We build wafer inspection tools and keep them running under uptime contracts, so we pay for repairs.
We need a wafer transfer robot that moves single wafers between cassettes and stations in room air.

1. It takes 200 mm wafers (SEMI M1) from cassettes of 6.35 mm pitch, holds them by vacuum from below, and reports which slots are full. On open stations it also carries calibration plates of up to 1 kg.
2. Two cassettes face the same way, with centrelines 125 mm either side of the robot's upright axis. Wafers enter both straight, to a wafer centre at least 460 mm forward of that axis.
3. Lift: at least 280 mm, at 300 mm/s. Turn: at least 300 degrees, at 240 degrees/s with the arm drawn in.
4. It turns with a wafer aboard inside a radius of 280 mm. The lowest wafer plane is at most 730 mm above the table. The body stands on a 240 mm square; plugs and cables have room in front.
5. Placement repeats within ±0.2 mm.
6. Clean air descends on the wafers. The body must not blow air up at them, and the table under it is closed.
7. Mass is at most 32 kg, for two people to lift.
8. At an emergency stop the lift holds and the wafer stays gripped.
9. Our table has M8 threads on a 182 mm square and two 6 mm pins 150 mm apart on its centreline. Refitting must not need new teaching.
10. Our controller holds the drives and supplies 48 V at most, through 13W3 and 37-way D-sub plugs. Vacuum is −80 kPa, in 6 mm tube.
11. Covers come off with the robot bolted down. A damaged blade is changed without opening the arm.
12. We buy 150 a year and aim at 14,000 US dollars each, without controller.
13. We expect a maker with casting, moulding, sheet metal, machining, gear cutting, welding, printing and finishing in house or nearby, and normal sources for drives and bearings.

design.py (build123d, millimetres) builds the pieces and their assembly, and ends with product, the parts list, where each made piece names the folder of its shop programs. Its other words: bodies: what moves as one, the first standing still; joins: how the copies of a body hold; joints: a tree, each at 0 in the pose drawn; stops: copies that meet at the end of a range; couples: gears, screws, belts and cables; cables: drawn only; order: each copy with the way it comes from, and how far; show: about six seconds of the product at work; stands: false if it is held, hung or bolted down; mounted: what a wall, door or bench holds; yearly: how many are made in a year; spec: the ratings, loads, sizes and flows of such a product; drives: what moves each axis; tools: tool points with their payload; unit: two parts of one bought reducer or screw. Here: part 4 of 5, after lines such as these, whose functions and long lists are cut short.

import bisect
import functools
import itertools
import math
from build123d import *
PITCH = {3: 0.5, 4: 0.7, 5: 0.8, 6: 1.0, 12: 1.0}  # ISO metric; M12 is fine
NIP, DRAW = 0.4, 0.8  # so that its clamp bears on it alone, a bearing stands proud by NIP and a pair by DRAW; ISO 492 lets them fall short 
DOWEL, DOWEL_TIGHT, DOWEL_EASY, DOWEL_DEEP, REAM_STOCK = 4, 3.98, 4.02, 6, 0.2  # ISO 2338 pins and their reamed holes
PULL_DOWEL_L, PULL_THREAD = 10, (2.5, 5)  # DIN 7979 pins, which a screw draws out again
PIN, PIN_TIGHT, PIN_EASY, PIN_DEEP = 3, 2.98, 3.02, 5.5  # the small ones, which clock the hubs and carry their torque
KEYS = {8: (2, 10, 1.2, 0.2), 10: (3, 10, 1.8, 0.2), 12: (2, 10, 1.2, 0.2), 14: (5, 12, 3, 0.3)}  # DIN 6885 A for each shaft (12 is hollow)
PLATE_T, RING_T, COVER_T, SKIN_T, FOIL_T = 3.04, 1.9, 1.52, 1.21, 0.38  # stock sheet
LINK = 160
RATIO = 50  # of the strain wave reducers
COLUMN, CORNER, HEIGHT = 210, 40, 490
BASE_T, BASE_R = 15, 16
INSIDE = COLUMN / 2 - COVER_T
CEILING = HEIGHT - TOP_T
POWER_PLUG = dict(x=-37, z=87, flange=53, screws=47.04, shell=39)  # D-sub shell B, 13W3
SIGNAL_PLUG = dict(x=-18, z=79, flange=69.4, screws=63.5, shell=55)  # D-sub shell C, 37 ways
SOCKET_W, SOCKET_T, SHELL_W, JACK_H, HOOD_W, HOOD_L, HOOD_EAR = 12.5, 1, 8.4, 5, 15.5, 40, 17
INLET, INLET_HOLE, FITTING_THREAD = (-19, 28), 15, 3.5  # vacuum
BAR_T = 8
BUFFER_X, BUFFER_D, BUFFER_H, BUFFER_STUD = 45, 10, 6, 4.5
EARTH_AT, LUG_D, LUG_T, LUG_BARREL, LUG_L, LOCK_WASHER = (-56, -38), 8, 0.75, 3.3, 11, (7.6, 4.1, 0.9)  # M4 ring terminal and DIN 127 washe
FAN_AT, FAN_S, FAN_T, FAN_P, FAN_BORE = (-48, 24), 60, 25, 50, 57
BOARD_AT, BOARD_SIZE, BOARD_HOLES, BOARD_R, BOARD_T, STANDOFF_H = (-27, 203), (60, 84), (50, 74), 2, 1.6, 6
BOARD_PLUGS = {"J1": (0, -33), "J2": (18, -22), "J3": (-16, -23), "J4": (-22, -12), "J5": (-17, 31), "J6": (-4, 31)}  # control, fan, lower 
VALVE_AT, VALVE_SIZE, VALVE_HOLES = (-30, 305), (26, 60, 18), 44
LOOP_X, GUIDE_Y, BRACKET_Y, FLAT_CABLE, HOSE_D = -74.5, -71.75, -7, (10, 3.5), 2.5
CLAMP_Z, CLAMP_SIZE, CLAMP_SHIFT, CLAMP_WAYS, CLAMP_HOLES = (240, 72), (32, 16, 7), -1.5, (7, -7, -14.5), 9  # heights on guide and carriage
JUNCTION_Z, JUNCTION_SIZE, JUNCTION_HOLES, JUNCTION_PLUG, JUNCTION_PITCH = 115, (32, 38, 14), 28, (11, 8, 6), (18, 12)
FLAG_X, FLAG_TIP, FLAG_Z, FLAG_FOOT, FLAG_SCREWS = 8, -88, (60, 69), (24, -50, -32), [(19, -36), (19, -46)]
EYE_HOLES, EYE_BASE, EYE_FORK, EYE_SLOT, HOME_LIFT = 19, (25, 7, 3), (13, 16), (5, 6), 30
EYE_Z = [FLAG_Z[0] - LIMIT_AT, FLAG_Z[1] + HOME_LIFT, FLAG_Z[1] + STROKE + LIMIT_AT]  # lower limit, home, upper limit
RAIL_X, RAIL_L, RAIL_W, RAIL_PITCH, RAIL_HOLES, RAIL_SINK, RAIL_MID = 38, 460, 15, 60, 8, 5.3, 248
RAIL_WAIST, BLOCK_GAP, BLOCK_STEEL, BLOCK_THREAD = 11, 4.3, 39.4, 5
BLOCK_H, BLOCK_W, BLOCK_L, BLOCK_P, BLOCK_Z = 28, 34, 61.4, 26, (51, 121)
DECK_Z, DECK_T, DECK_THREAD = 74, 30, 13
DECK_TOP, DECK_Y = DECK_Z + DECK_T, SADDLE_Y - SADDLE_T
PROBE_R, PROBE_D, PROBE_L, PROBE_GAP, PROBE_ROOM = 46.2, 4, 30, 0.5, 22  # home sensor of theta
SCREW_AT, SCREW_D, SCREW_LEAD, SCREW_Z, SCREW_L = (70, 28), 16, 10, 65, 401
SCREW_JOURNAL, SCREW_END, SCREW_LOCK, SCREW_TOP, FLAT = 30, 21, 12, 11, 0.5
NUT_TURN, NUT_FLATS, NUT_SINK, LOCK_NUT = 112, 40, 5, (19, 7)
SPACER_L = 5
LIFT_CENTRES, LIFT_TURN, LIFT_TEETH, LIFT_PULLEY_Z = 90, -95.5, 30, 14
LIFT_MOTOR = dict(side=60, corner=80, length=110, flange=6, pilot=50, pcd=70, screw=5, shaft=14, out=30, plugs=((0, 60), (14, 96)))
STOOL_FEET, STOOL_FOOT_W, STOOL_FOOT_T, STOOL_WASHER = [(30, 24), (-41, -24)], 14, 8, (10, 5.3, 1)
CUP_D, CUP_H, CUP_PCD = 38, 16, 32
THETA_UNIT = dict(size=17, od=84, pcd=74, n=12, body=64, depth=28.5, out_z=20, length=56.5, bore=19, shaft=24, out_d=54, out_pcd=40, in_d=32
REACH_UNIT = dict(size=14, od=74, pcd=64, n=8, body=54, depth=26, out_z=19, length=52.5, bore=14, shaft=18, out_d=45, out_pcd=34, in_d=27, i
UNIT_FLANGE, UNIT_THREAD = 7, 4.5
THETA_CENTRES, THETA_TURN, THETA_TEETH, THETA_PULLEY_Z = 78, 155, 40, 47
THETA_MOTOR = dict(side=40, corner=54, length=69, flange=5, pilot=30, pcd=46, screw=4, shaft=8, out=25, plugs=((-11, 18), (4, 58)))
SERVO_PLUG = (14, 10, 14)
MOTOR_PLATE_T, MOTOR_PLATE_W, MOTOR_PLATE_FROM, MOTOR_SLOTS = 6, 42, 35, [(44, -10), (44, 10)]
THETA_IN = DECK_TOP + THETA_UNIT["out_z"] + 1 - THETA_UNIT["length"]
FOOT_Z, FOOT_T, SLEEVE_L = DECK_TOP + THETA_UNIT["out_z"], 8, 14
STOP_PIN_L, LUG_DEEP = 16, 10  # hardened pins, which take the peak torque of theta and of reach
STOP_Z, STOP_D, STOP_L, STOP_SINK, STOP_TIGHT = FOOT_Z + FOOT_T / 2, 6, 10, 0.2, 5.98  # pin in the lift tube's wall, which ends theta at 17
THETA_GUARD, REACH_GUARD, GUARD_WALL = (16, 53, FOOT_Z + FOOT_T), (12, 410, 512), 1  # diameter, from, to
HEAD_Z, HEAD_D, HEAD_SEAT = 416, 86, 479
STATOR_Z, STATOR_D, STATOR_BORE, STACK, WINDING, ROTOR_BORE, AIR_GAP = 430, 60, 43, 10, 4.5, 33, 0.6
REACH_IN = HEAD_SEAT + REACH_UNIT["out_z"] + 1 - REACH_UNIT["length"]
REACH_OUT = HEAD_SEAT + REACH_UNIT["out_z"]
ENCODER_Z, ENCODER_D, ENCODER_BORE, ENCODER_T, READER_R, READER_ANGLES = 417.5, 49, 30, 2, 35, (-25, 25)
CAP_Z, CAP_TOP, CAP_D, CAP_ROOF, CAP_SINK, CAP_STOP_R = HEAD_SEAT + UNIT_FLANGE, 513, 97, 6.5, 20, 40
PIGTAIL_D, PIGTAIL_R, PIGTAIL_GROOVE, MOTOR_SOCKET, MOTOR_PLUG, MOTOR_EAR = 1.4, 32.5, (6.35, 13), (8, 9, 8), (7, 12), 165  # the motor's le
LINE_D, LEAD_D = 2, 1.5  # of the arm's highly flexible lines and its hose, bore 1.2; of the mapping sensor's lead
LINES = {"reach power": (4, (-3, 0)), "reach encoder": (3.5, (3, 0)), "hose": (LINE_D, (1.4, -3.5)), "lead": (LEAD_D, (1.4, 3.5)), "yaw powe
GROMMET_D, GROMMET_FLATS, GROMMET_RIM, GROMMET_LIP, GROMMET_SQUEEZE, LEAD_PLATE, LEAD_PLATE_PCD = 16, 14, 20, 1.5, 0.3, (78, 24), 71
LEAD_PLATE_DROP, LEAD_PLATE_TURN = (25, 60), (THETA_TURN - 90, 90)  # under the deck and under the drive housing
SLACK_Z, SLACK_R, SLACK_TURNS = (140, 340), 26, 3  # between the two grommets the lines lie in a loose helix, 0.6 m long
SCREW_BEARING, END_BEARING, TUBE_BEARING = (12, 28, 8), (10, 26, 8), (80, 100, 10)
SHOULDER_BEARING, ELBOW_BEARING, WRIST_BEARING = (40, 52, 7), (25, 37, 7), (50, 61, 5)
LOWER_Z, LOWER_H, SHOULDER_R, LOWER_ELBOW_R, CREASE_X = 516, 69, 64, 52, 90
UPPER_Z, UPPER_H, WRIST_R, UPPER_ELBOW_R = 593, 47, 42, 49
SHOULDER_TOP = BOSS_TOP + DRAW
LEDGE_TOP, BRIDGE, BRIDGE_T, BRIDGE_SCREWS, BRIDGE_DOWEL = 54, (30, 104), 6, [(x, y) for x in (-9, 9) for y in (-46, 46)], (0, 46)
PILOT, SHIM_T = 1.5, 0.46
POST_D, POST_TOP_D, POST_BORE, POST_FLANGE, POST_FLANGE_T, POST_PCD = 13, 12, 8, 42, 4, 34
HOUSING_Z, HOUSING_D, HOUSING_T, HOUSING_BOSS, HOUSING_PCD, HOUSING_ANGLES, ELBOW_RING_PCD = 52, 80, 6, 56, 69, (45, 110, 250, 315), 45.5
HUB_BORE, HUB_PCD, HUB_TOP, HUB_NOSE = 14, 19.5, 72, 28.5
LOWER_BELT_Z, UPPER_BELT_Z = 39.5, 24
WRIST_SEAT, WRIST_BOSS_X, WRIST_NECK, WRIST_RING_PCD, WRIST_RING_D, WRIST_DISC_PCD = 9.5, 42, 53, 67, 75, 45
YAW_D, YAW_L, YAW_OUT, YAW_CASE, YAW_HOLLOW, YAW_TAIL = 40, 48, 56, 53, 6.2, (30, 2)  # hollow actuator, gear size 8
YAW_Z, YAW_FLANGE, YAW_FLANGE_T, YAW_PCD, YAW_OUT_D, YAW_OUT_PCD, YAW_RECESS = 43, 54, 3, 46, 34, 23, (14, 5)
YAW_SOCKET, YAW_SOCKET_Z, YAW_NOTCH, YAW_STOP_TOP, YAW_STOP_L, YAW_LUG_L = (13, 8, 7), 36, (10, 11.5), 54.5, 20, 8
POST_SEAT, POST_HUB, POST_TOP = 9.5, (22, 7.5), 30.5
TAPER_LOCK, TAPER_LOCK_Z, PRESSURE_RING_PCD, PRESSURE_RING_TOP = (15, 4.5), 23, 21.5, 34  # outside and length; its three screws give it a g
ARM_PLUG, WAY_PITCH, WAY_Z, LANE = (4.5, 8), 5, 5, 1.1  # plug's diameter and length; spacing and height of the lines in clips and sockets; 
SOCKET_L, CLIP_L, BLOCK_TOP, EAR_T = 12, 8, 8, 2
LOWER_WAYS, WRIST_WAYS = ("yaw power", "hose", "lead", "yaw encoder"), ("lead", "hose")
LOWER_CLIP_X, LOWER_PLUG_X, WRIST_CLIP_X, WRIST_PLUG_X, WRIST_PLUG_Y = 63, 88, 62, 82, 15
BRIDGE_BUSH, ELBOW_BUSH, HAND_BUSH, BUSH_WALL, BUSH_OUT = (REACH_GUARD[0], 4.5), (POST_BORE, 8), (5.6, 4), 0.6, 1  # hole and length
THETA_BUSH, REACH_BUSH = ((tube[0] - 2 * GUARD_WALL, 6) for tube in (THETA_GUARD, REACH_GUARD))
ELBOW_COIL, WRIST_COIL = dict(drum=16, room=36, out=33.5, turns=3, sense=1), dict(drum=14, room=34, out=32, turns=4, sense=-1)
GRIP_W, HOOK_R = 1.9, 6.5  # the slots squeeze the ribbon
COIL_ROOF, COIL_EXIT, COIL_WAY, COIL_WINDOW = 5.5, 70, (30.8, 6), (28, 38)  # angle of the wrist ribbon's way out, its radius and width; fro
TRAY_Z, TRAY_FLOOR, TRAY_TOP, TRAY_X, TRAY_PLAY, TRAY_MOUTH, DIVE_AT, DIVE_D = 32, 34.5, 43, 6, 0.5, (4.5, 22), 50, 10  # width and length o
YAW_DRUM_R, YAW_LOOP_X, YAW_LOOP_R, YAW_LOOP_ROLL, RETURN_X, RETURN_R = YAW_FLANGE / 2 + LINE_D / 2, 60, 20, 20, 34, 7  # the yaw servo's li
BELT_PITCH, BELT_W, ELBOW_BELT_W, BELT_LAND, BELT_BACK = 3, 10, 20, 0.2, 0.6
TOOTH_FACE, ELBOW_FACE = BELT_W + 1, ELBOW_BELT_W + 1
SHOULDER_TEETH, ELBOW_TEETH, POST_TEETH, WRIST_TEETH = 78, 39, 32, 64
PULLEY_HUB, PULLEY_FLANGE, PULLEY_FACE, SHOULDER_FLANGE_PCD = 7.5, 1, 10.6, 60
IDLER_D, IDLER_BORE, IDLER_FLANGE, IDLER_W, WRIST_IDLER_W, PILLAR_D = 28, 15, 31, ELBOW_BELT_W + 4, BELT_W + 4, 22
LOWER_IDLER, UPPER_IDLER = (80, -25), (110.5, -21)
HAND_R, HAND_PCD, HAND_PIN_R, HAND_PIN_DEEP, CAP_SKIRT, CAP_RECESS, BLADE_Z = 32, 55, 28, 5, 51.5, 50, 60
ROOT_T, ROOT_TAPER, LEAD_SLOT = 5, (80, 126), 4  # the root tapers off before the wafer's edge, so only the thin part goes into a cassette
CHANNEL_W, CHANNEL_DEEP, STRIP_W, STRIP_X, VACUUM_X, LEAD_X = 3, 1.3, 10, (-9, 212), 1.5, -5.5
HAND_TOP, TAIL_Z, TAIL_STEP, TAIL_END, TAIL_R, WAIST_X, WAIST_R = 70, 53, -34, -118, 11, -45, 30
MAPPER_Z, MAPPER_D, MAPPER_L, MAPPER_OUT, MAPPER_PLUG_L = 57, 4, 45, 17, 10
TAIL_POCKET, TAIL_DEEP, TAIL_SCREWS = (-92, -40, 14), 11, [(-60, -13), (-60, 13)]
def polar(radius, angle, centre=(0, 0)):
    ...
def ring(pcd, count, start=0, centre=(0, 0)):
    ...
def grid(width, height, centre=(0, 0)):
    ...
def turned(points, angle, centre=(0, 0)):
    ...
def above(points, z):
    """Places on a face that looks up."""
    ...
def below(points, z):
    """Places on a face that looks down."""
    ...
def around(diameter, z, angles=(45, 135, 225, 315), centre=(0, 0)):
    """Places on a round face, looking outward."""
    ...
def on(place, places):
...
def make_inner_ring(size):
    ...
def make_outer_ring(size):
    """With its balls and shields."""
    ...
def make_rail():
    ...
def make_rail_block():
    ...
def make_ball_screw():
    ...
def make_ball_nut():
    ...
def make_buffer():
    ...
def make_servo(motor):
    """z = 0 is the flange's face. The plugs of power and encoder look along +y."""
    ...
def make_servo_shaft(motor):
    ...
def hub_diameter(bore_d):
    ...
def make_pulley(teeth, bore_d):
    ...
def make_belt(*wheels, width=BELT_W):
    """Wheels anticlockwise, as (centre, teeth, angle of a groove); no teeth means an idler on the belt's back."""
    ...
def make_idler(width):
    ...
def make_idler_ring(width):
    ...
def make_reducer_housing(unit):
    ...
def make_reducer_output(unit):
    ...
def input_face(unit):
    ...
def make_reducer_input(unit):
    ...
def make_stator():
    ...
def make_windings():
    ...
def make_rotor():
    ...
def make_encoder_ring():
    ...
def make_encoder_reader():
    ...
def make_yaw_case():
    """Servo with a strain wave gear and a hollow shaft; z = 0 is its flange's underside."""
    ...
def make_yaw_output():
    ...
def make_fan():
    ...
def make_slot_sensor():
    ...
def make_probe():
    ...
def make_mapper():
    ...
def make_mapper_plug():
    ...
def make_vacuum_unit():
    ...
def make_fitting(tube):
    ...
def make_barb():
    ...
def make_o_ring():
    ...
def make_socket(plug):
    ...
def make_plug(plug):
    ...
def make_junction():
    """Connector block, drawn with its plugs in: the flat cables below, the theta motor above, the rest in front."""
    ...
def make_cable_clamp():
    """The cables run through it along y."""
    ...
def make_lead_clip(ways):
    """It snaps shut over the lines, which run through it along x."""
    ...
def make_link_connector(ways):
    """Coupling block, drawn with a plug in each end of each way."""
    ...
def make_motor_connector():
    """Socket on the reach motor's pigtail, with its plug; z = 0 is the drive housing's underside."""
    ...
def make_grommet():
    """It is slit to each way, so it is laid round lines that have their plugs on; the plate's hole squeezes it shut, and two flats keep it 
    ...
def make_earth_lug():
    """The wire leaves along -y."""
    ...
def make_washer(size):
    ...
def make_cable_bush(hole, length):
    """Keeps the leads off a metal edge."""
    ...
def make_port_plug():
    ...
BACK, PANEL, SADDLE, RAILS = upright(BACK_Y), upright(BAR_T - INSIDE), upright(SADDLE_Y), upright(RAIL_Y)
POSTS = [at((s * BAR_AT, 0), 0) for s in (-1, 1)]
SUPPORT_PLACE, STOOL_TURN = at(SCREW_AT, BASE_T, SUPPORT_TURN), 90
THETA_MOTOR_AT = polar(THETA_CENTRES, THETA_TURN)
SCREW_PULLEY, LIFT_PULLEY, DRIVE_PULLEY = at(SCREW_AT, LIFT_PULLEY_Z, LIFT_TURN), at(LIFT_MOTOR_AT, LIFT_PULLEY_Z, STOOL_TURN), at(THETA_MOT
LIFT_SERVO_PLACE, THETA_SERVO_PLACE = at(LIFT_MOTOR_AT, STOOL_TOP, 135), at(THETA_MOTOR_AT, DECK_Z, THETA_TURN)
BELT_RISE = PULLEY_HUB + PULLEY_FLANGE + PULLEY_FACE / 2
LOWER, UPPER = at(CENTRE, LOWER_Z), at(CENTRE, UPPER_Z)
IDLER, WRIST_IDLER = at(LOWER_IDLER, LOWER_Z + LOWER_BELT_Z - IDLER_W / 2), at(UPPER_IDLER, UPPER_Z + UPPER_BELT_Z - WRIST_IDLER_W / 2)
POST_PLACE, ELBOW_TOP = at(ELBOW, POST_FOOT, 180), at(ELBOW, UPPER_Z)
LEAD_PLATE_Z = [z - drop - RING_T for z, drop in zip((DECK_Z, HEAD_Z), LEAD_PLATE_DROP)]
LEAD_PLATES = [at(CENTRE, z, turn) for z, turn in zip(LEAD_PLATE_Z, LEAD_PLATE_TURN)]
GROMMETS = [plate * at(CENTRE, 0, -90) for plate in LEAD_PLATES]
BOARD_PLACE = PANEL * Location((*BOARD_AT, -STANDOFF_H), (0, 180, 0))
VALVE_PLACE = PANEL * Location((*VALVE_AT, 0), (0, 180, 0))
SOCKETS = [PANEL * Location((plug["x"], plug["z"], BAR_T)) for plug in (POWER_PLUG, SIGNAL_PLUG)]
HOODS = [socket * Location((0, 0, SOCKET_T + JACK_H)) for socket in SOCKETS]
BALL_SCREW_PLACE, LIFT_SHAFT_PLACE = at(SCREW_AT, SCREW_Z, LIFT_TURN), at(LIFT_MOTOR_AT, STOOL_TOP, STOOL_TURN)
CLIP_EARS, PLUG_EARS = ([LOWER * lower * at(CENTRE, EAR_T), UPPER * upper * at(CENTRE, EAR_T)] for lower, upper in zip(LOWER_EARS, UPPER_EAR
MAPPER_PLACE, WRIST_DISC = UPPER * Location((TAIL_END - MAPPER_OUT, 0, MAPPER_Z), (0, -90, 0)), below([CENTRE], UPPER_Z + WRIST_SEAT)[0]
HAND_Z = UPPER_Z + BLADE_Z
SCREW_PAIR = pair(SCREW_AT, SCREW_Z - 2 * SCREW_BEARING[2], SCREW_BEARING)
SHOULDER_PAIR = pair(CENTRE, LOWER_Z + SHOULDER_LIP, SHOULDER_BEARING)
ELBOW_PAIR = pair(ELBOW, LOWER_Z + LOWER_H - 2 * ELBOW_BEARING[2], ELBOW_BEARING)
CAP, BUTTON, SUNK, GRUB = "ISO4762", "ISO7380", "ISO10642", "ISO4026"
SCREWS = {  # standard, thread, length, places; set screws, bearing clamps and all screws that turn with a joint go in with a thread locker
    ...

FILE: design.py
    "Tray screw": (BUTTON, 3, 16, on(UPPER, above(TRAY_SCREWS, TRAY_TOP))),
    "Wrist disc screw": (SUNK, 3, 8, on(WRIST_DISC, above(WRIST_DISC_HOLES, PLATE_T))),
    "Link connector screw": (BUTTON, 3, 6, PLUG_EARS),
    "Clip screw": (BUTTON, 3, 6, CLIP_EARS),
    "Upper lid screw": (SUNK, 3, 8, on(UPPER, above(UPPER_BOSSES, UPPER_H + PLATE_T))),
    "Yaw servo screw": (CAP, 3, 8, on(UPPER, above(YAW_SCREWS, YAW_Z + YAW_FLANGE_T))),
    "Wrist cap screw": (SUNK, 3, 8, above(ring(YAW_OUT_PCD, 4, 45), HAND_Z)),
    "Hand screw": (SUNK, 3, 16, on(UPPER, above(HAND_SCREWS, HAND_TOP))),
    "Tail cover screw": (BUTTON, 3, 6, on(UPPER, below(TAIL_SCREWS, TAIL_Z))),
    "Mapper set screw": (GRUB, 3, 8, [at(CENTRE, UPPER_Z + TAIL_Z) * MAPPER_LOCK * Location((0, 0, MAPPER_D / 2 + 8 - TAIL_R - 2))]),
}


def screws(name):
    standard, size, length, places = SCREWS[name]
    return on_each(places, make_screw(standard, size, length))


def on_each(places, piece):
    return [place * piece for place in places]


if __name__ == "__main__":
    assembly = Compound(children=[
        Location() * make_base_plate(),  # Base plate-1
        BACK * make_backbone(),  # Backbone-1
        *on_each(above(BACK_PINS, BASE_T - DOWEL_DEEP), make_dowel(12)),  # Backbone dowel
        *on_each(on(RAILS, above([(x, RAIL_MID) for x in (-RAIL_X, RAIL_X)], 0)), make_rail()),  # Rail
        PANEL * make_front_panel(),  # Front panel-1
        *on_each(POSTS, make_side_post()),  # Side post
        at(CENTRE, CEILING) * make_top_plate(),  # Top plate-1
        at(CENTRE, HEIGHT - PLATE_T) * make_tube_collar(),  # Tube collar-1
        Location() * make_front_cover(),  # Front cover-1
        at(CENTRE, 0, 180) * make_rear_cover(),  # Rear cover-1
        *on_each(above(BUFFERS, BASE_T) + below(BUFFERS, CEILING), make_buffer()),  # Buffer
        at(EARTH_AT, BASE_T) * make_earth_lug(),  # Earth lug-1
        at(EARTH_AT, BASE_T + LUG_T) * make_washer(LOCK_WASHER),  # Earth lock washer-1
        at(FAN_AT, BASE_T) * make_fan(),  # Fan-1
        *on_each(on(PANEL, below(STANDOFFS, 0)), make_standoff(STANDOFF_H)),  # Standoff
        BOARD_PLACE * make_junction_board(),  # Junction board-1
        *on_each(on(PANEL, below([(FLAG_X, z) for z in EYE_Z], 0)), make_slot_sensor()),  # Slot sensor
        VALVE_PLACE * make_vacuum_unit(),  # Vacuum unit-1
        PANEL * above([INLET], BAR_T)[0] * make_fitting(6),  # Vacuum inlet-1
        PANEL * below([INLET], 0)[0] * make_fitting(4),  # Vacuum fitting-1
        SOCKETS[0] * make_socket(POWER_PLUG),  # Power socket-1
        SOCKETS[1] * make_socket(SIGNAL_PLUG),  # Signal socket-1
        *on_each(on(PANEL, above(JACKS, BAR_T + SOCKET_T)), make_standoff(JACK_H)),  # Jack post
        HOODS[0] * make_plug(POWER_PLUG),  # Power plug-1
        HOODS[1] * make_plug(SIGNAL_PLUG),  # Signal plug-1
        GUIDE_PLACE * make_cable_guide(),  # Cable guide-1
        *on_each([GUIDE_CLAMP, BRACKET_CLAMP], make_cable_clamp()),  # Cable clamp
        # Lift drive
        SUPPORT_PLACE * make_screw_support(),  # Screw support-1
        at(SCREW_AT, SCREW_Z, SUPPORT_TURN) * make_support_cap(),  # Support cap-1
        *on_each(SCREW_PAIR, make_outer_ring(SCREW_BEARING)),  # Screw bearing outer ring
        *on_each(SCREW_PAIR, make_inner_ring(SCREW_BEARING)),  # Screw bearing inner ring
        BALL_SCREW_PLACE * make_ball_screw(),  # Ball screw-1
        BALL_SCREW_PLACE * key_seat(END_BEARING[0], -SCREW_JOURNAL - SCREW_END) * make_key(END_BEARING[0]),  # Screw key-1
        SCREW_PAIR[0] * at(CENTRE, -SPACER_L) * make_spacer(),  # Spacer-1
        SCREW_PAIR[0] * at(CENTRE, -SPACER_L - LOCK_NUT[1]) * make_lock_nut(),  # Lock nut-1
        SCREW_PULLEY * make_pulley(LIFT_TEETH, END_BEARING[0]),  # Screw pulley-1
        at(SCREW_AT, SCREW_Z + SCREW_L) * make_outer_ring(END_BEARING),  # End bearing outer ring-1
        at(SCREW_AT, SCREW_Z + SCREW_L) * make_inner_ring(END_BEARING),  # End bearing inner ring-1
        at(SCREW_AT, CEILING - CUP_H) * make_bearing_cup(),  # Bearing cup-1
        at(LIFT_MOTOR_AT, BASE_T) * make_motor_stool(),  # Motor stool-1
        *on_each(above(STOOL_SCREWS, BASE_T + STOOL_FOOT_T), make_washer(STOOL_WASHER)),  # Stool washer
        LIFT_SERVO_PLACE * make_servo(LIFT_MOTOR),  # Lift motor-1
        LIFT_SHAFT_PLACE * make_servo_shaft(LIFT_MOTOR),  # Lift motor shaft-1
        LIFT_SHAFT_PLACE * key_seat(LIFT_MOTOR["shaft"], -LIFT_MOTOR["out"]) * make_key(LIFT_MOTOR["shaft"]),  # Lift motor key-1
        LIFT_PULLEY * make_pulley(LIFT_TEETH, LIFT_MOTOR["shaft"]),  # Lift pulley-1
        at(CENTRE, LIFT_PULLEY_Z + BELT_RISE) * make_belt((SCREW_AT, LIFT_TEETH, LIFT_TURN), (LIFT_MOTOR_AT, LIFT_TEETH, STOOL_TURN)),  # Lift belt-1
        # Carriage
        *on_each(on(RAILS, above(BLOCKS, 0)), make_rail_block()),  # Rail block
        SADDLE * make_saddle(),  # Saddle-1
        at(CENTRE, DECK_Z) * make_deck(),  # Deck-1
        at(CENTRE, DECK_Z) * DECK_PIN_HOLE[0] * at(CENTRE, -DOWEL_DEEP - 1) * make_dowel(16),  # Deck dowel-1
        at(SCREW_AT, DECK_Z + NUT_SINK, NUT_TURN) * make_ball_nut(),  # Ball nut-1
        at(CENTRE, DECK_Z) * make_lift_flag(),  # Lift flag-1
        Location() * make_cable_bracket(),  # Cable bracket-1
        JUNCTION_PLACE * make_junction(),  # Connector block-1
        at(CENTRE, DECK_TOP) * STOP_HOLE[0] * at(CENTRE, -STOP_SINK - STOP_L) * make_dowel(STOP_L, STOP_D),  # Theta stop pin-1
        at((0, -PROBE_R), STOP_Z - DOWEL / 2 - PROBE_GAP) * make_probe(),  # Theta home sensor-1
        at(CENTRE, DECK_TOP) * make_lift_tube(),  # Lift tube-1
        # Theta
        at(CENTRE, DECK_Z - MOTOR_PLATE_T, THETA_TURN) * make_motor_plate(),  # Motor plate-1
        THETA_SERVO_PLACE * make_servo(THETA_MOTOR),  # Theta motor-1
        THETA_SERVO_PLACE * make_servo_shaft(THETA_MOTOR),  # Theta motor shaft-1
        THETA_SERVO_PLACE * key_seat(THETA_MOTOR["shaft"], -THETA_MOTOR["out"]) * make_key(THETA_MOTOR["shaft"]),  # Theta motor key-1
        DRIVE_PULLEY * make_pulley(THETA_TEETH, THETA_MOTOR["shaft"]),  # Drive pulley-1
        at(CENTRE, THETA_PULLEY_Z + BELT_RISE) * make_belt((CENTRE, THETA_TEETH, 0), (THETA_MOTOR_AT, THETA_TEETH, THETA_TURN)),  # Theta belt-1
        at(CENTRE, THETA_IN) * make_theta_pulley(),  # Theta pulley-1
        at(CENTRE, DECK_TOP) * make_reducer_input(THETA_UNIT),  # Theta reducer input-1
        at(CENTRE, DECK_TOP) * make_reducer_housing(THETA_UNIT),  # Theta reducer housing-1
        at(CENTRE, DECK_TOP) * make_reducer_output(THETA_UNIT),  # Theta reducer output-1
        at(CENTRE, FOOT_Z) * make_theta_foot(),  # Theta foot-1
        at(CENTRE, FOOT_Z) * FOOT_PIN[0] * at(CENTRE, -LUG_DEEP) * make_dowel(STOP_PIN_L),  # Theta lug pin-1
        at(CENTRE, THETA_GUARD[1]) * make_theta_guard(),  # Theta guard-1
        *on_each(above([CENTRE], THETA_GUARD[1] - BUSH_OUT) + below([CENTRE], THETA_GUARD[2] + BUSH_OUT), make_cable_bush(*THETA_BUSH)),  # Theta bush
        *on_each(below(DECK_STANDOFFS, DECK_Z), make_standoff(LEAD_PLATE_DROP[0])),  # Deck standoff
        *on_each(below(HEAD_STANDOFFS, HEAD_Z), make_standoff(LEAD_PLATE_DROP[1])),  # Head standoff
        *on_each(LEAD_PLATES, make_lead_plate()),  # Lead plate
        *on_each(GROMMETS, make_grommet()),  # Grommet
        at(CENTRE, FOOT_Z + FOOT_T) * make_theta_tube(),  # Theta tube-1
        *on_each([at(CENTRE, FOOT_Z + FOOT_T) * p * at(CENTRE, -PULL_DOWEL_L) for p in THETA_TUBE_DOWELS], make_pull_dowel()),  # Theta tube dowel
        at(CENTRE, CAP_Z) * make_outer_ring(TUBE_BEARING),  # Tube bearing outer ring-1
        at(CENTRE, CAP_Z) * make_inner_ring(TUBE_BEARING),  # Tube bearing inner ring-1
        # Shoulder
        at(CENTRE, HEAD_Z) * make_drive_housing(),  # Drive housing-1
        at(CENTRE, STATOR_Z) * make_stator(),  # Reach stator-1
        at(CENTRE, STATOR_Z) * make_windings(),  # Reach windings-1
        at(CENTRE, STATOR_Z - 2) * make_rotor(),  # Reach rotor-1
        at(CENTRE, REACH_IN) * make_rotor_shaft(),  # Rotor shaft-1
        at(CENTRE, ENCODER_Z) * make_encoder_ring(),  # Encoder ring-1
        at(CENTRE, HEAD_Z) * make_encoder_reader(),  # Encoder reader-1
        at(CENTRE, HEAD_Z) * make_motor_connector(),  # Motor connector-1
        at(CENTRE, HEAD_SEAT) * make_reducer_input(REACH_UNIT),  # Reach reducer input-1
        at(CENTRE, HEAD_SEAT) * make_reducer_housing(REACH_UNIT),  # Reach reducer housing-1
        at(CENTRE, HEAD_SEAT) * make_reducer_output(REACH_UNIT),  # Reach reducer output-1
        at(CENTRE, REACH_OUT) * make_reach_shaft(),  # Reach shaft-1
        at(CENTRE, REACH_GUARD[1]) * make_reach_guard(),  # Reach guard-1
        at(CENTRE, REACH_GUARD[1] - BUSH_OUT) * make_cable_bush(*REACH_BUSH),  # Reach bush-1
        at(CENTRE, CAP_Z) * make_shoulder_cap(),  # Shoulder cap-1
        at((-CAP_STOP_R, 0), CAP_TOP - LUG_DEEP) * make_dowel(STOP_PIN_L),  # Reach stop pin-1
        *on_each(SHOULDER_PAIR, make_outer_ring(SHOULDER_BEARING)),  # Shoulder bearing outer ring
        *on_each(SHOULDER_PAIR, make_inner_ring(SHOULDER_BEARING)),  # Shoulder bearing inner ring
        at(CENTRE, LOWER_Z + SHOULDER_TOP) * make_shoulder_pulley(),  # Shoulder pulley-1
        at(CENTRE, LOWER_Z + ELBOW_TEETH_Z - COVER_T) * make_shoulder_flange(),  # Shoulder flange-1
        *on_each(above(NECK_PINS, LOWER_Z + SHOULDER_TOP - 2 - DRAW - PIN_DEEP), make_dowel(10, PIN)),  # Shoulder pulley dowel
        # Lower link
        LOWER * make_lower_link(),  # Lower link-1
        at(CENTRE, LOWER_Z + SHOULDER_TOP) * make_shoulder_ring(),  # Shoulder ring-1
        at(CENTRE, LOWER_Z + LEDGE_TOP) * make_drive_bridge(),  # Drive bridge-1
        at(CENTRE, LOWER_Z + LEDGE_TOP + PILOT) * make_bridge_shim(),  # Bridge shim-1
        at(CENTRE, LOWER_Z + LEDGE_TOP + PILOT + SHIM_T) * make_cable_bush(*BRIDGE_BUSH),  # Bridge bush-1
        at(BRIDGE_DOWEL, LOWER_Z + LEDGE_TOP - DOWEL_DEEP) * make_dowel(12),  # Bridge dowel-1
        *on_each(above(SHAFT_PINS, LOWER_Z + LEDGE_TOP + PILOT - PIN_DEEP), make_dowel(10, PIN)),  # Bridge hub dowel
        LOWER * LOWER_CLIP * make_lead_clip(LOWER_WAYS),  # Lead clip-1
        LOWER * LOWER_PLUG * make_link_connector(LOWER_WAYS),  # Link connector-1
        at(CENTRE, LOWER_Z + LOWER_BELT_Z) * make_belt((CENTRE, SHOULDER_TEETH, 0), (LOWER_IDLER, 0, 0), (ELBOW, ELBOW_TEETH, 0), width=ELBOW_BELT_W),  # Elbow belt-1
        IDLER * make_eccentric(),  # Eccentric-1
        IDLER * make_idler_ring(IDLER_W),  # Idler inner ring-1
        IDLER * make_idler(IDLER_W),  # Idler-1
        LOWER * PORT * make_port_plug(),  # Port plug-1
        at(CENTRE, LOWER_Z + LOWER_H) * make_lower_lid(),  # Lower lid-1
        at(CENTRE, LOWER_Z + LOWER_H) * make_elbow_lid(),  # Elbow lid-1
        # Elbow
        POST_PLACE * make_elbow_post(),  # Elbow post-1
        *on_each(on(POST_PLACE, above([CENTRE], -BUSH_OUT) + below([CENTRE], POST_L + BUSH_OUT)), make_cable_bush(*ELBOW_BUSH)),  # Elbow bush
        POST_PLACE * key_seat(POST_TOP_D, POST_KEY_FROM) * make_key(POST_TOP_D),  # Post key-1
        ELBOW_TOP * at(CENTRE, POST_SEAT) * make_post_pulley(),  # Post pulley-1
        ELBOW_TOP * at(CENTRE, TAPER_LOCK_Z) * make_taper_lock(),  # Locking element-1
        ELBOW_TOP * at(CENTRE, PRESSURE_RING_Z) * make_pressure_ring(),  # Pressure ring-1
        ELBOW_TOP * at(CENTRE, PRESSURE_RING_TOP) * make_elbow_arbor(),  # Elbow arbor-1
        at(ELBOW, LOWER_Z + HOUSING_Z) * make_elbow_housing(),  # Elbow housing-1
        at(ELBOW, LOWER_Z + LOWER_H) * make_elbow_ring(),  # Elbow ring-1
        *on_each(ELBOW_PAIR, make_outer_ring(ELBOW_BEARING)),  # Elbow bearing outer ring
        *on_each(ELBOW_PAIR, make_inner_ring(ELBOW_BEARING)),  # Elbow bearing inner ring
        at(ELBOW, LOWER_Z + ELBOW_TEETH_Z) * make_elbow_hub(),  # Elbow hub-1
        at(ELBOW, LOWER_Z + ELBOW_TEETH_Z + ELBOW_FACE) * make_hub_flange(),  # Hub flange-1
        at(ELBOW, LOWER_Z + LOWER_H) * make_elbow_collar(),  # Elbow collar-1
        *on_each(above(turned(HUB_PINS, 0, ELBOW), LOWER_Z + HUB_TOP - DRAW - PIN_DEEP), make_dowel(16, PIN)),  # Elbow dowel
        # Upper link and wrist
        UPPER * make_upper_link(),  # Upper link-1
        at(CENTRE, UPPER_Z + UPPER_BELT_Z) * make_belt((CENTRE, WRIST_TEETH, 0), (UPPER_IDLER, 0, 0), (ELBOW, POST_TEETH, 0)),  # Wrist belt-1
        at(CENTRE, UPPER_Z + UPPER_H) * make_upper_lid(),  # Upper lid-1
        at(CENTRE, UPPER_Z + UPPER_H) * make_wrist_lid(),  # Wrist lid-1
        WRIST_IDLER * make_wrist_eccentric(),  # Wrist eccentric-1
        WRIST_IDLER * make_idler_ring(WRIST_IDLER_W),  # Wrist idler inner ring-1
        WRIST_IDLER * make_idler(WRIST_IDLER_W),  # Wrist idler-1
        at(CENTRE, UPPER_Z + TRAY_Z) * make_cable_tray(),  # Cable tray-1
        UPPER * WRIST_CLIP * make_lead_clip(WRIST_WAYS),  # Wrist clip-1
        UPPER * WRIST_PLUG * make_link_connector(WRIST_WAYS),  # Wrist connector-1
        UPPER * make_coil_cover(),  # Coil cover-1
        at(CENTRE, UPPER_Z + WRIST_TOP) * make_wrist_ring(),  # Wrist ring-1
        WRIST_DISC * make_wrist_disc(),  # Wrist disc-1
        at(CENTRE, UPPER_Z + WRIST_SEAT) * make_outer_ring(WRIST_BEARING),  # Wrist bearing outer ring-1
        at(CENTRE, UPPER_Z + WRIST_SEAT) * make_inner_ring(WRIST_BEARING),  # Wrist bearing inner ring-1
        at(CENTRE, UPPER_Z + WRIST_PULLEY_Z) * make_wrist_pulley(),  # Wrist pulley-1
        at(CENTRE, UPPER_Z + YAW_Z) * make_yaw_case(),  # Yaw servo case-1
        at(CENTRE, UPPER_Z + YAW_Z) * make_yaw_output(),  # Yaw servo output-1
        UPPER * make_wrist_arbor(),  # Wrist arbor-1
        at(YAW_STOP, UPPER_Z + YAW_STOP_TOP - YAW_STOP_L) * make_dowel(YAW_STOP_L, PIN),  # Yaw stop pin-1
        # Hand
        at(CENTRE, UPPER_Z + CAP_SKIRT) * make_wrist_cap(),  # Wrist cap-1
        at(YAW_LUG, UPPER_Z + CAP_SKIRT) * make_dowel(YAW_LUG_L, PIN),  # Yaw lug pin-1
        below([(VACUUM_X, 0)], UPPER_Z + YAW_OUT)[0] * make_barb(),  # Hose barb-1
        at((VACUUM_X, 0), HAND_Z - 0.4) * make_o_ring(),  # O-ring-1
        at((LEAD_X, 0), HAND_Z - HAND_BUSH[1]) * make_cable_bush(*HAND_BUSH),  # Hand bush-1
        *on_each(above(HAND_PINS, HAND_Z - HAND_PIN_DEEP), make_dowel(12)),  # Hand dowel
        at(CENTRE, HAND_Z) * make_blade(),  # Blade-1

        at(CENTRE, HAND_Z) * make_channel_strip(),  # Channel strip-1
        at(CENTRE, UPPER_Z + TAIL_Z) * make_wrist_piece(),  # Wrist piece-1
        at(CENTRE, UPPER_Z + TAIL_Z) * make_tail_cover(),  # Tail cover-1
        MAPPER_PLACE * make_mapper(),  # Mapping sensor-1
        MAPPER_PLACE * make_mapper_plug(),  # Mapper plug-1
        # Screws
        *screws("Rail screw"),  # Rail screw
        *screws("Backbone screw"),  # Backbone screw
        *screws("Bar screw"),  # Bar screw
        *screws("Support screw"),  # Support screw
        *screws("Stool screw"),  # Stool screw
        *screws("Top screw"),  # Top screw
        *screws("Collar screw"),  # Collar screw
        *screws("Cup screw"),  # Cup screw
        *screws("Support cap screw"),  # Support cap screw
        *screws("Lift motor screw"),  # Lift motor screw
        *screws("Earth screw"),  # Earth screw
        *screws("Fan screw"),  # Fan screw
        *screws("Board screw"),  # Board screw
        *screws("Sensor screw"),  # Sensor screw
        *screws("Valve screw"),  # Valve screw
        *screws("Clamp screw"),  # Clamp screw
        *screws("Plug screw"),  # Plug screw
        *screws("Front screw"),  # Front screw
        *screws("Seam screw"),  # Seam screw
        *screws("Screw pulley set screw"),  # Screw pulley set screw
        *screws("Lift pulley set screw"),  # Lift pulley set screw
        *screws("Block screw"),  # Block screw
        *screws("Deck screw"),  # Deck screw
        *screws("Ball nut screw"),  # Ball nut screw
        *screws("Theta reducer screw"),  # Theta reducer screw
        *screws("Motor plate screw"),  # Motor plate screw
        *screws("Theta motor screw"),  # Theta motor screw
        *screws("Flag screw"),  # Flag screw
        *screws("Bracket screw"),  # Bracket screw
        *screws("Junction screw"),  # Junction screw
        *screws("Home sensor set screw"),  # Home sensor set screw
        *screws("Lift tube screw"),  # Lift tube screw
        *screws("Drive pulley set screw"),  # Drive pulley set screw
        *screws("Theta pulley screw"),  # Theta pulley screw
        *screws("Foot screw"),  # Foot screw
        *screws("Theta tube screw"),  # Theta tube screw
        *screws("Reader screw"),  # Reader screw
        *screws("Motor connector screw"),  # Motor connector screw
        *screws("Lead plate screw"),  # Lead plate screw
        *screws("Reach reducer screw"),  # Reach reducer screw
        *screws("Shoulder cap screw"),  # Shoulder cap screw
        *screws("Shoulder pulley screw"),  # Shoulder pulley screw
        *screws("Shoulder flange screw"),  # Shoulder flange screw
        *screws("Rotor shaft screw"),  # Rotor shaft screw
        *screws("Reach shaft screw"),  # Reach shaft screw
        *screws("Shoulder ring screw"),  # Shoulder ring screw
        *screws("Bridge screw"),  # Bridge screw
        *screws("Bridge hub screw"),  # Bridge hub screw
        *screws("Post screw"),  # Post screw
        *screws("Elbow housing screw"),  # Elbow housing screw
        *screws("Elbow ring screw"),  # Elbow ring screw
        *screws("Eccentric screw"),  # Eccentric screw
        *screws("Wrist eccentric screw"),  # Wrist eccentric screw
        *screws("Lower lid screw"),  # Lower lid screw
        *screws("Pressure ring screw"),  # Pressure ring screw
        *screws("Elbow arbor screw"),  # Elbow arbor screw
        *screws("Upper link screw"),  # Upper link screw
        *screws("Wrist ring screw"),  # Wrist ring screw
        *screws("Coil cover screw"),  # Coil cover screw
        *screws("Tray screw"),  # Tray screw
        *screws("Wrist disc screw"),  # Wrist disc screw
        *screws("Link connector screw"),  # Link connector screw
        *screws("Clip screw"),  # Clip screw
        *screws("Upper lid screw"),  # Upper lid screw
        *screws("Yaw servo screw"),  # Yaw servo screw
        *screws("Wrist cap screw"),  # Wrist cap screw
        *screws("Hand screw"),  # Hand screw
        *screws("Tail cover screw"),  # Tail cover screw
        *screws("Mapper set screw"),  # Mapper set screw
    ])


# ================================================================ product
COUNT = {name: len(row[3]) for name, row in SCREWS.items()}
COUNT |= {"Rail block": 4, "Buffer": 4, "Standoff": 4, "Slot sensor": 3, "Jack post": 4, "Shoulder pulley dowel": 3}
COUNT |= dict.fromkeys(("Backbone dowel", "Rail", "Side post", "Cable clamp", "Stool washer", "Theta tube dowel", "Bridge hub dowel", "Elbow dowel", "Hand dowel",
                        "Theta bush", "Elbow bush", "Deck standoff", "Head standoff", "Lead plate", "Grommet"), 2)
COUNT |= {f"{joint} bearing {side} ring": 2 for joint in ("Screw", "Shoulder", "Elbow") for side in ("inner", "outer")}
X, Y, Z = [1, 0, 0], [0, 1, 0], [0, 0, 1]
LEFT, FRONT, UNDER = [-1, 0, 0], [0, -1, 0], [0, 0, -1]


def copies(*names):
    """All copies of the pieces named; a name that ends in a number is one copy, and @ marks a group."""
    return [copy for name in names for copy in ([name] if name[-1].isdigit() or name[0] == "@" else [f"{name}-{k + 1}" for k in range(COUNT.get(name, 1))])]


def xyz(vector):
    return [round(v, 3) for v in vector]


def threads(places, size, depth, male=False):
    return [{"male": male, "d": size, "pitch": PITCH[size], "from": xyz(p.position), "to": xyz((p * at(CENTRE, -depth)).position)} for p in places]


def made(material, finish, *names):
    return {name: {"folder": name.lower().replace(" ", "_"), "material": material, "finish": finish} for name in names}


def bought(title, material, finish, grams, **more):
    return {"bought": title, "material": material, "finish": finish, "grams": grams, **more}


def bearing(joint, kind, size, grams):
    title = "{} {} x {} x {}, clean-room grease".format(kind, *size)
    return {f"{joint} bearing {side} ring": bought(title, "bearing steel", "ground steel", round(grams * share, 1)) for side, share in (("inner", 0.4), ("outer", 0.6))}


def reducer(joint, unit, torque, grams):
    title = f"strain wave reducer, hollow unit {unit['size']}, {RATIO} to 1, {torque} N m, bore {unit['bore']}"
    return {f"{joint} reducer housing": bought(title, "alloy steel", "grey steel", grams[0]),
            f"{joint} reducer output": bought(title, "bearing steel", "bright steel", grams[1], threads=threads(above(ring(unit["out_pcd"], unit["n"]), unit["out_z"]), 3, UNIT_THREAD)),
            f"{joint} reducer input": bought(title, "alloy steel", "bright steel", grams[2], threads=threads(below(ring(unit["in_pcd"], 6), input_face(unit)), 3, UNIT_THREAD))}


def bought_pulley(teeth, bore_d, grams):
    hub = hub_diameter(bore_d)
    return bought(f"timing pulley AT3 without backlash, {teeth} teeth, {BELT_W} mm belt, bore {bore_d} with keyway", "aluminium 6061", "aluminium", grams, threads=threads(around(hub, PULLEY_HUB / 2, (0,)), 4, (hub - bore_d) / 2))


def bought_belt(length, width=BELT_W):
    return bought(f"timing belt AT3 with steel cords, {width} wide, endless, {length} long, {length // BELT_PITCH} teeth", "polyurethane rubber", "black rubber", round(length * width / 400, 1), flexible=True)


def bought_idler(name, width, grams):
    title = f"flanged idler pulley {IDLER_D} x {IDLER_BORE} x {width}, smooth, on ball bearings"
    return {name: bought(title, "aluminium", "aluminium", grams[0]), f"{name} inner ring": bought(title, "bearing steel", "ground steel", grams[1])}


def bought_key(diameter):
    width, length, *_ = KEYS[diameter]
    return bought(f"parallel key DIN6885 A {width} x {width} x {length}, steel C45", "steel C45", "bright steel", round(width * width * length / 137, 2))


def bought_standoff(height):
    return bought(f"male-female hexagon standoff M3 x {height} + 6", "brass", "nickel", round(0.3 + 0.16 * height, 1),
                  threads=threads([Location()], 3, 6, True) + threads(above([CENTRE], height), 3, min(8, height - 1)))


def bought_fitting(tube, grams):
    return bought(f"push-in pneumatic fitting M5, {tube} mm tube, straight", "brass", "nickel", grams, threads=threads([Location()], 5, FITTING_THREAD, True))


def put(*names, way=Z, travel=60):
    return {"put": copies(*names), "from": xyz(way), "travel": travel}


def keyed(name, shaft):
    """A key is brought up beside its shaft and pushed into the keyway."""
    return {"put": copies(name), "path": [xyz(-5 * shaft.x_axis.direction), [0, 0, -40]]}


def rings(joint, *numbers, way=Z, travel=30):
    return [put(f"{joint} bearing outer ring-{k}", f"{joint} bearing inner ring-{k}", way=way, travel=travel) for k in numbers]


def screwed(name, *numbers):
    """One step for each side from which these screws go in."""
    _, _, length, places = SCREWS[name]
    sides = {}
    for k in numbers or range(1, len(places) + 1):
        sides.setdefault(tuple(xyz(places[k - 1].z_axis.direction)), []).append(f"{name}-{k}")
    return [put(*names, way=way, travel=length + 4) for way, names in sides.items()]


def group(name, first, *steps):
    return {"group": name, "steps": [{"put": copies(first)}, *steps]}


def laid(belt):
    return {"put": copies(belt), "in_place": "threaded"}  # an endless belt is laid in slack and tightened last


def hinge(name, parent, child, point, z, reach=None):
    return {"name": name, "type": "hinge", "on": parent, "moves": child, "at": xyz((*point, z)), "axis": Z, **({"range": [-reach, reach]} if reach else {})}


def run(body, radius, *corners):
    """Points and headings of a cable along straight runs with rounded corners; a corner's fourth number is its own radius."""
    points = [Vector(corner[:3]) for corner in corners]
    ways = [(b - a).normalized() for a, b in zip(points, points[1:])]
    stations = [(points[0], ways[0])]
    for corner, point, a, b in zip(corners[1:], points[1:], ways, ways[1:]):
        back = (*corner, radius)[3] * math.tan(math.radians(a.get_angle(b) / 2))
        stations += [(point - a * back, a), (point + b * back, b)] if back > 0.01 else []
    return [[body, xyz(point), xyz(way)] for point, way in stations + [(points[-1], ways[-1])]]


def cable(diameter, finish, *runs):
    """Each run is a body and its corners, or a list of points and headings; from one body to the next the cable twists or rolls."""
    return {"d": diameter, "finish": finish, "through": [point for each in runs for point in (each if isinstance(each, list) else run(each[0], BEND * diameter, *each[1:]))]}


def station(body, point, way):
    return [body, xyz(point), xyz(Vector(way).normalized())]


def wound(body, centre, z, radii, angles):
    """Points and headings round a centre, from one radius and angle to another."""
    (r0, r1), (a0, a1) = radii, angles
    count = math.ceil(abs(a1 - a0) / 45)
    steps = [(r0 + (r1 - r0) * k / count, a0 + (a1 - a0) * k / count, (r1 - r0) * (0 < k < count)) for k in range(count + 1)]
    return [station(body, level(polar(r, a, centre), z), turned([(outward, r * math.radians(a1 - a0))], a)[0]) for r, a, outward in steps]


def spot(place, *point):
    return tuple((place * Location(point)).position)


def level(point, z):
    return point[0], point[1], z


def from_socket(number, z, y):
    x = (POWER_PLUG, SIGNAL_PLUG)[number]["x"]
    return (x, BAR_T + 2 - INSIDE, z), (x, y, z)


def to_board(plug):
    return spot(BOARD_PLACE, *BOARD_PLUGS[plug], BOARD_T + 16), spot(BOARD_PLACE, *BOARD_PLUGS[plug], BOARD_T)


def servo_plug(place, motor, number):
    x, z = motor["plugs"][number]
    return spot(place, x, (motor["side"] + SERVO_PLUG[1]) / 2, z - SERVO_PLUG[2] / 2)


def lift_servo_cable(number, diameter, finish, z, y, low):
    start, end = from_socket(number, z, y), servo_plug(LIFT_SERVO_PLACE, LIFT_MOTOR, number)
    return cable(diameter, finish, ("frame", *start, level(start[1], low), level(end, low), end))


def trunk(way, diameter, finish, *start):
    """Up to the guide's clamp, down through the rolling loop, and through the carriage's clamp into the connector block."""
    fixed, moving = (spot(clamp, CLAMP_WAYS[way], 0, CLAMP_SIZE[2] / 2) for clamp in (GUIDE_CLAMP, BRACKET_CLAMP))
    bottom, end = CLAMP_Z[1] - CLAMP_SIZE[1] / 2 - LOOP_R - 1, JUNCTION_Z - JUNCTION_SIZE[1] / 2 - JUNCTION_PLUG[2] * (way < 2)
    return cable(diameter, finish, ("frame", *start, level(fixed, start[-1][2]), level(fixed, CLAMP_Z[0] - CLAMP_SIZE[1])),
                 ("carriage", level(fixed, CLAMP_Z[1]), (*level(fixed, bottom), LOOP_R), (*level(moving, bottom), LOOP_R), level(moving, end)))


def theta_servo_cable(number, diameter, finish):
    """Over the bracket into the top of the connector block."""
    (x, z), (_, height, depth), (_, thick, long) = THETA_MOTOR["plugs"][number], JUNCTION_SIZE, JUNCTION_PLUG
    start = spot(THETA_SERVO_PLACE, x, THETA_MOTOR["side"] / 2 + 2.5, z + SERVO_PLUG[2] / 2)
    end = spot(JUNCTION_PLACE, JUNCTION_PLUGS[1 - number][0], height / 2 + long, depth - thick / 2)
    return cable(diameter, finish, ("carriage", start, level(start, end[2] + 13), level(end, end[2] + 13), end))


def from_block(plug, aside=0.0):
    """Out of a plug in the connector block's front, and down clear of the plugs under it."""
    (row, column), (x, y) = divmod(plug, 2), JUNCTION_PLUGS[plug]
    start = spot(JUNCTION_PLACE, x + aside, y, JUNCTION_SIZE[2] + JUNCTION_PLUG[2])
    out = (start[0], start[1] - 13 - 5 * row)
    return start, level(out, start[2]), level(out, 50 + 12 * column)


def slack(lane):
    """A helix that swells out of the theta guard and closes again under the upper grommet."""
    def point(t):
        radius, turns = math.hypot(*lane) + SLACK_R * math.sin(math.pi * t) ** 2, SLACK_TURNS * (t - math.sin(2 * math.pi * t) / (2 * math.pi))
        return Vector(*polar(radius, math.degrees(math.atan2(lane[1], lane[0])) + 360 * turns), SLACK_Z[0] + (SLACK_Z[1] - SLACK_Z[0]) * t)

    count = 10 * SLACK_TURNS
    return [station("turret", point(k / count), point(k / count + 1e-4) - point(k / count - 1e-4)) for k in range(count + 1)]


def branch(name, above_grommet, *runs):
    """From the connector block through the carriage's grommet, the theta guard, the helix and the turret's grommet."""
    (diameter, lane), (plug, aside, near, low) = LINES[name], BRANCHES[name]
    gripped = spot(GROMMETS[0], *lane, RING_T + GROMMET_LIP)
    under = ("carriage", *from_block(plug, aside), level(near, low), level(gripped, low), gripped)
    return cable(diameter, COLOURS[name], under, slack(lane), ("turret", level(lane, LEAD_PLATE_Z[1]), level(lane, LEAD_PLATE_Z[1] + 12), *above_grommet), *runs)


def to_shoulder_drive(name, end):
    return branch(name, (level(end, end[2] - 9), end))


def pigtail():
    """The motor's flying leads, side by side in their groove: three phases and the Hall sensors' lead."""
    corners = (2 - STATOR_D / 2, STATOR_Z - WINDING / 2), (-PIGTAIL_R, HEAD_Z + 5), (-PIGTAIL_R, HEAD_Z)
    return [cable(PIGTAIL_D, finish, ("turret", *[(x, PIGTAIL_D * (k - 1.5), z) for x, z in corners])) for k, finish in enumerate((RED, ORANGE, BLACK, GREY))]


def in_way(link, block, ways, name, x=0.0):
    """A line's place in a clip or a socket; x is counted toward the elbow."""
    middle = spot(link * block, 0, way_places(ways)[name], WAY_Z)
    return middle[0] + x, *middle[1:]


def bore_lane(name, centre=CENTRE, turn=0):
    """Four lines lie two by two in the reach guard and in the elbow post; hose and lead are the pair toward +x."""
    return turned([[math.copysign(LANE, v) for v in LINES[name][1]]], turn, centre)[0]


def to_lower_link(name):
    """Through the reach guard, over the bridge, and down between the belt's runs to clip and connector. From the grommet to the bridge, 220 mm, it takes the twist of reach."""
    lane, end = bore_lane(name), in_way(LOWER, LOWER_PLUG, LOWER_WAYS, name, -PLUG_REACH)
    over, down = LOWER_Z + LOWER_H - 3 - lane[0], (LOWER_CLIP_X - 12, end[1])
    return branch(name, (level(lane, HEAD_Z - 35), level(lane, HEAD_Z - 25)), ("lower link", level(lane, LOWER_Z + LEDGE_TOP), level(lane, over), level(down, over), level(down, end[2]), end))


def spiral(coil, centre, lane, z, leave, inner, outer):
    """Out of an arbor's bore, along its hook, and round to the way out at the angle leave. Its inner half turns with the arbor."""
    (bend, arrival), sense, rim = hook(coil), coil["sense"], coil["drum"] + LINE_D / 2
    bend = (centre[0] + bend[0], centre[1] + bend[1])
    down = station(inner, level(lane, z - sense * abs(bend[0] - lane[0])), (0, 0, sense))
    hooked = wound(inner, bend, z, (HOOK_R, HOOK_R), (-90, arrival - 360 * (sense < 0)))
    turns = wound(outer, centre, z, (rim, coil["out"]), (arrival, leave + 360 * sense * coil["turns"]))
    return [down, *hooked, *[[inner, *point[1:]] for point in turns[1:len(turns) // 2]], *turns[len(turns) // 2:]]


def through_elbow(name, *runs):
    """From the link connector up the post and through the elbow's spiral."""
    start, lane = in_way(LOWER, LOWER_PLUG, LOWER_WAYS, name, PLUG_REACH), bore_lane(name, ELBOW, 20)
    low = start[2] - LANE - 1.2 * (lane[0] - LINK)
    under = ("lower link", start, (start[0] + 3, *start[1:]), (LINK - 25, lane[1], low), level(lane, low), level(lane, POST_FOOT + 8))
    return cable(LINES[name][0], COLOURS[name], under, spiral(ELBOW_COIL, ELBOW, lane, UPPER_Z + TRAY_FLOOR + RIBBON[name], TRAY_EXIT, "lower link", "upper link"), *runs)


def to_wrist_connector(name, past):
    """Along the tray's slot, and down outside the belt."""
    z, end = UPPER_Z + TRAY_FLOOR + RIBBON[name], in_way(UPPER, WRIST_PLUG, WRIST_WAYS, name, PLUG_REACH)
    dive = polar(past, TRAY_EXIT + 90, DIVE)
    return through_elbow(name, ("upper link", level(TRAY_MOUTH_END, z), level(dive, z), level(dive, end[2]), (end[0] + 7 - past, *end[1:]), end))


def to_yaw_servo(name):
    """On along the slot and back, round the rolling loop, and onto the wrist pulley's drum."""
    high, drop = UPPER_Z + TRAY_FLOOR + RIBBON[name], LINE_D + LEAD_D
    z, socket = high - drop, 180 + math.degrees(math.asin(YAW_SOCKET[1] / 2 / YAW_DRUM_R))
    past_dive = station("upper link", level(polar(DIVE_D / 2, TRAY_EXIT + 90, DIVE), high), polar(1, TRAY_EXIT + 90))
    return through_elbow(name, [past_dive], wound("upper link", RETURN_AT, z, (RETURN_R, RETURN_R), (TRAY_EXIT, 270)),
                         wound("upper link", (YAW_LOOP_X, YAW_LOOP_Y), z, (YAW_LOOP_R, YAW_LOOP_R), (90, -90)), wound("wrist", CENTRE, z, (YAW_DRUM_R, YAW_DRUM_R), (270, socket)))


def from_hand(name, x, *corners):
    """Down the yaw servo's bore, where it lies still, through the wrist's spiral, and up into the well."""
    z, end = UPPER_Z + SKIN_T + 0.1 + RIBBON[name], in_way(UPPER, WRIST_PLUG, WRIST_WAYS, name, -PLUG_REACH)
    way = [level(p, z) for p in turned([(WRIST_COIL["out"], -along) for along in (COIL_WINDOW[0] / 2, COIL_WINDOW[0] + x)], COIL_EXIT)]
    return cable(LINES[name][0], COLOURS[name], ("hand", *corners, (x, 0, UPPER_Z + WRIST_TOP)), spiral(WRIST_COIL, CENTRE, (x, 0), z, COIL_EXIT, "hand", "upper link"),
                 ("upper link", *way, (WRIST_CLIP_X - CLIP_L, *end[1:]), end))


def robot_cable(number):
    points = [Vector(p) for p in (spot(HOODS[number], 0, 0, HOOD_L), *FLOOR_LOOPS[number])]
    chords = [(b - a).normalized() for a, b in zip(points, points[1:])]
    ways = [Vector(FRONT), *[(a + b).normalized() for a, b in zip(chords, chords[1:])], chords[-1]]
    return {"d": 10, "finish": GREY, "through": [["frame", xyz(point), xyz(way)] for point, way in zip(points, ways)]}


def fan_lead(finish, side):
    z = BASE_T + 4
    corners = (FAN_AT[0], FAN_AT[1] - FAN_S / 2, z), (FAN_AT[0], -30, z), (-52, -90, z), (-52, -90, 140), *to_board("J2")
    return cable(1.2, finish, ("frame", *[(x + side, y, z) for x, y, z in corners]))


def earth_wire():
    x, y, z = EARTH_AT[0], EARTH_AT[1] - LUG_L, BASE_T + LUG_BARREL / 2
    return cable(2.5, EARTH, ("frame", *from_socket(0, 72, -84), (x, y - 17, 72), (x, y - 17, z), (x, y, z)))


def slot_sensor_lead(number, plug):
    start, end = spot(PANEL, FLAG_X - EYE_FORK[0] / 2, EYE_Z[number], -10), to_board(plug)
    turn = (end[0][0], *start[1:])
    return cable(2, BLACK, ("frame", start, turn, level(end[0], (turn[2] + end[0][2]) / 2), *end))


BEND, LOOP_R = 3.1, 8 * FLAT_CABLE[1]  # least radius of a cable, in diameters; radius of the lift's rolling loop
GREY, BLACK, RED, ORANGE, VIOLET, EARTH, TUBING = "grey rubber", "black rubber", "red rubber", "orange rubber", "#6a3d9a rubber", "green rubber", "blue plastic"
VALVE_PORTS = [spot(VALVE_PLACE, VALVE_SIZE[0] / 4, s * (VALVE_SIZE[1] / 2 + 7), VALVE_SIZE[2] / 2) for s in (-1, 1)]
COLOURS = {"reach power": ORANGE, "reach encoder": VIOLET, "hose": TUBING, "lead": BLACK, "yaw power": ORANGE, "yaw encoder": VIOLET}
BRANCHES = {"lead": (0, 0, (-36, -26), 24.5), "reach power": (1, 0, (-32, -30), 31.5), "hose": (2, 0, (-24, -36), 37), "yaw power": (3, LANE, (-24, -32), 37),
            "yaw encoder": (3, -LANE, (-38, -32), 27), "reach encoder": (4, 0, (-20, -44), 31.5)}  # plug of the connector block and place in it; from where, and how high, it runs in under the grommet
RIBBON = {"hose": LINE_D / 2, "lead": LINE_D + LEAD_D / 2, "yaw power": 1.5 * LINE_D + LEAD_D, "yaw encoder": 2.5 * LINE_D + LEAD_D}  # heights over the ribbon's lower edge
PLUG_REACH = SOCKET_L / 2 + ARM_PLUG[1]
FLOOR_LOOPS = [[(-37, -180, 74), (-33, -205, 39), (-4, -238, 10), (52, -253, 5), (100, -200, 5), (112, -90, 5), (112, 110, 5)],  # toward the controller
               [(-15, -192, 70), (26, -235, 70), (78, -280, 80), (113, -316, 69), (129, -316, 37), (130, -273, 8), (119, -228, 6), (124, -130, 5), (124, 0, 5), (124, 130, 5)]]
TAIL_Z_AT, MAPPER_END, LEAD_Z = UPPER_Z + MAPPER_Z, TAIL_END - MAPPER_OUT + MAPPER_L + MAPPER_PLUG_L, HAND_Z + ROOT_T - 2

SATIN, STEEL = "anodised aluminium", "stainless steel"
BALL_SCREW = f"ball screw and nut {SCREW_D} x {SCREW_LEAD}, thread {SCREW_L} long, 10.8 kN"
GUIDE = f"profile rail and carriage 15, standard, {RAIL_L} long, 11.4 kN"
LIFT_SERVO = "AC servo motor 200 W, 48 V, 0.64 N m, 3000 rpm, 60 mm flange, keyed shaft, with 24 V brake and battery-free absolute encoder"
THETA_SERVO = "AC servo motor 100 W, 48 V, 0.32 N m, 3000 rpm, 40 mm flange, keyed shaft, with battery-free absolute encoder"
TORQUE_MOTOR = "frameless torque motor 60 x 10, bore 33, 0.5 N m, Hall sensors, 48 V"
YAW_SERVO = f"hollow-shaft servo actuator 24 V 20 W, strain wave gear size 8, {RATIO} to 1, 1.8 N m, {YAW_D} x {YAW_L}, bore {YAW_HOLLOW}, with absolute encoder on its output"
ENCODER = f"magnetic encoder ring and reader {ENCODER_D}, bore {ENCODER_BORE}, absolute 18 bit with battery-free turn counter, 5 V"
MAPPER = f"reflective photo sensor, barrel {MAPPER_D} x {MAPPER_L}, with plug, 24 V, NPN"

product = {
    "name": "Wafer transfer robot",
    "yearly": 150,
    "pieces": {
        **made("aluminium 6061-T6", SATIN, "Base plate", "Backbone", "Front panel", "Side post", "Cable guide", "Top plate", "Screw support", "Bearing cup", "Motor stool", "Saddle", "Deck", "Lift tube", "Motor plate",
               "Theta pulley", "Theta foot", "Drive housing", "Shoulder cap", "Shoulder pulley", "Lower link", "Drive bridge", "Post pulley", "Elbow housing", "Elbow collar", "Upper link",
               "Wrist pulley", "Wrist cap", "Blade", "Wrist piece"),
        **made("aluminium 5052-H32", SATIN, "Tube collar", "Lower lid", "Elbow lid", "Upper lid", "Wrist lid", "Channel strip", "Tail cover"),
        **made("aluminium 6063-T6", "aluminium", "Theta guard", "Reach guard"),
        **made("stainless steel 304", STEEL, "Front cover", "Rear cover", "Support cap", "Lift flag", "Cable bracket", "Theta tube", "Shoulder ring", "Elbow ring", "Wrist ring", "Wrist disc", "Bridge shim"),
        **made("stainless steel 303", STEEL, "Rotor shaft", "Reach shaft", "Eccentric", "Elbow post", "Elbow hub"),
        **made("FR4", "green plastic", "Junction board"),
        **made("stainless steel 303", STEEL, "Wrist eccentric", "Pressure ring", "Hub flange"),
        **made("stainless steel 304", STEEL, "Shoulder flange", "Lead plate", "Coil cover"),
        **made("acetal (POM)", "white plastic", "Cable tray", "Elbow arbor", "Wrist arbor"),
        "Rail": bought(GUIDE, "bearing steel", "ground steel", 667),
        "Rail block": bought(GUIDE, "bearing steel", "ground steel", 180, threads=threads(above(grid(BLOCK_P, BLOCK_P), BLOCK_H), 4, BLOCK_THREAD)),
        "Ball screw": bought(BALL_SCREW, "bearing steel", "bright steel", 625, threads=threads(below([CENTRE], -SCREW_JOURNAL), 12, SCREW_LOCK, True)),
        "Ball nut": bought(BALL_SCREW, "bearing steel", "grey steel", 241),
        "Spacer": bought(f"spacer sleeve 12.2 x 16 x {SPACER_L}", "steel", "ground steel", 3.3),
        "Lock nut": bought("precision bearing lock nut M12 x 1, 19 across flats, with locking screw", "steel", "black steel", 11, threads=threads(above([CENTRE], LOCK_NUT[1]), 12, LOCK_NUT[1])),
        "Buffer": bought(f"urethane buffer {BUFFER_D} x {BUFFER_H} with M3 stud", "rubber", "black rubber", 1.5, threads=threads([Location()], 3, BUFFER_STUD, True)),
        "Lift motor": bought(LIFT_SERVO, "aluminium", "black paint", 1280),
        "Lift motor shaft": bought(LIFT_SERVO, "steel", "bright steel", 70),
        "Theta motor": bought(THETA_SERVO, "aluminium", "black paint", 430),
        "Theta motor shaft": bought(THETA_SERVO, "steel", "bright steel", 19),
        "Reach stator": bought(TORQUE_MOTOR, "laminated silicon steel", "steel", 68),
        "Reach windings": bought(TORQUE_MOTOR, "copper, potted", "copper", 70),
        "Reach rotor": bought(TORQUE_MOTOR, "steel ring with neodymium magnets", "nickel", 54),
        "Encoder ring": bought(ENCODER, "steel", "black steel", 14),
        "Encoder reader": bought(ENCODER, "glass-epoxy board", "green plastic", 4),
        "Yaw servo case": bought(YAW_SERVO, "aluminium and steel", "black paint", 280),
        "Yaw servo output": bought(YAW_SERVO, "steel", "bright steel", 50, threads=threads(above(ring(YAW_OUT_PCD, 4, 45), YAW_OUT - YAW_Z), 3, UNIT_THREAD + 0.5)),
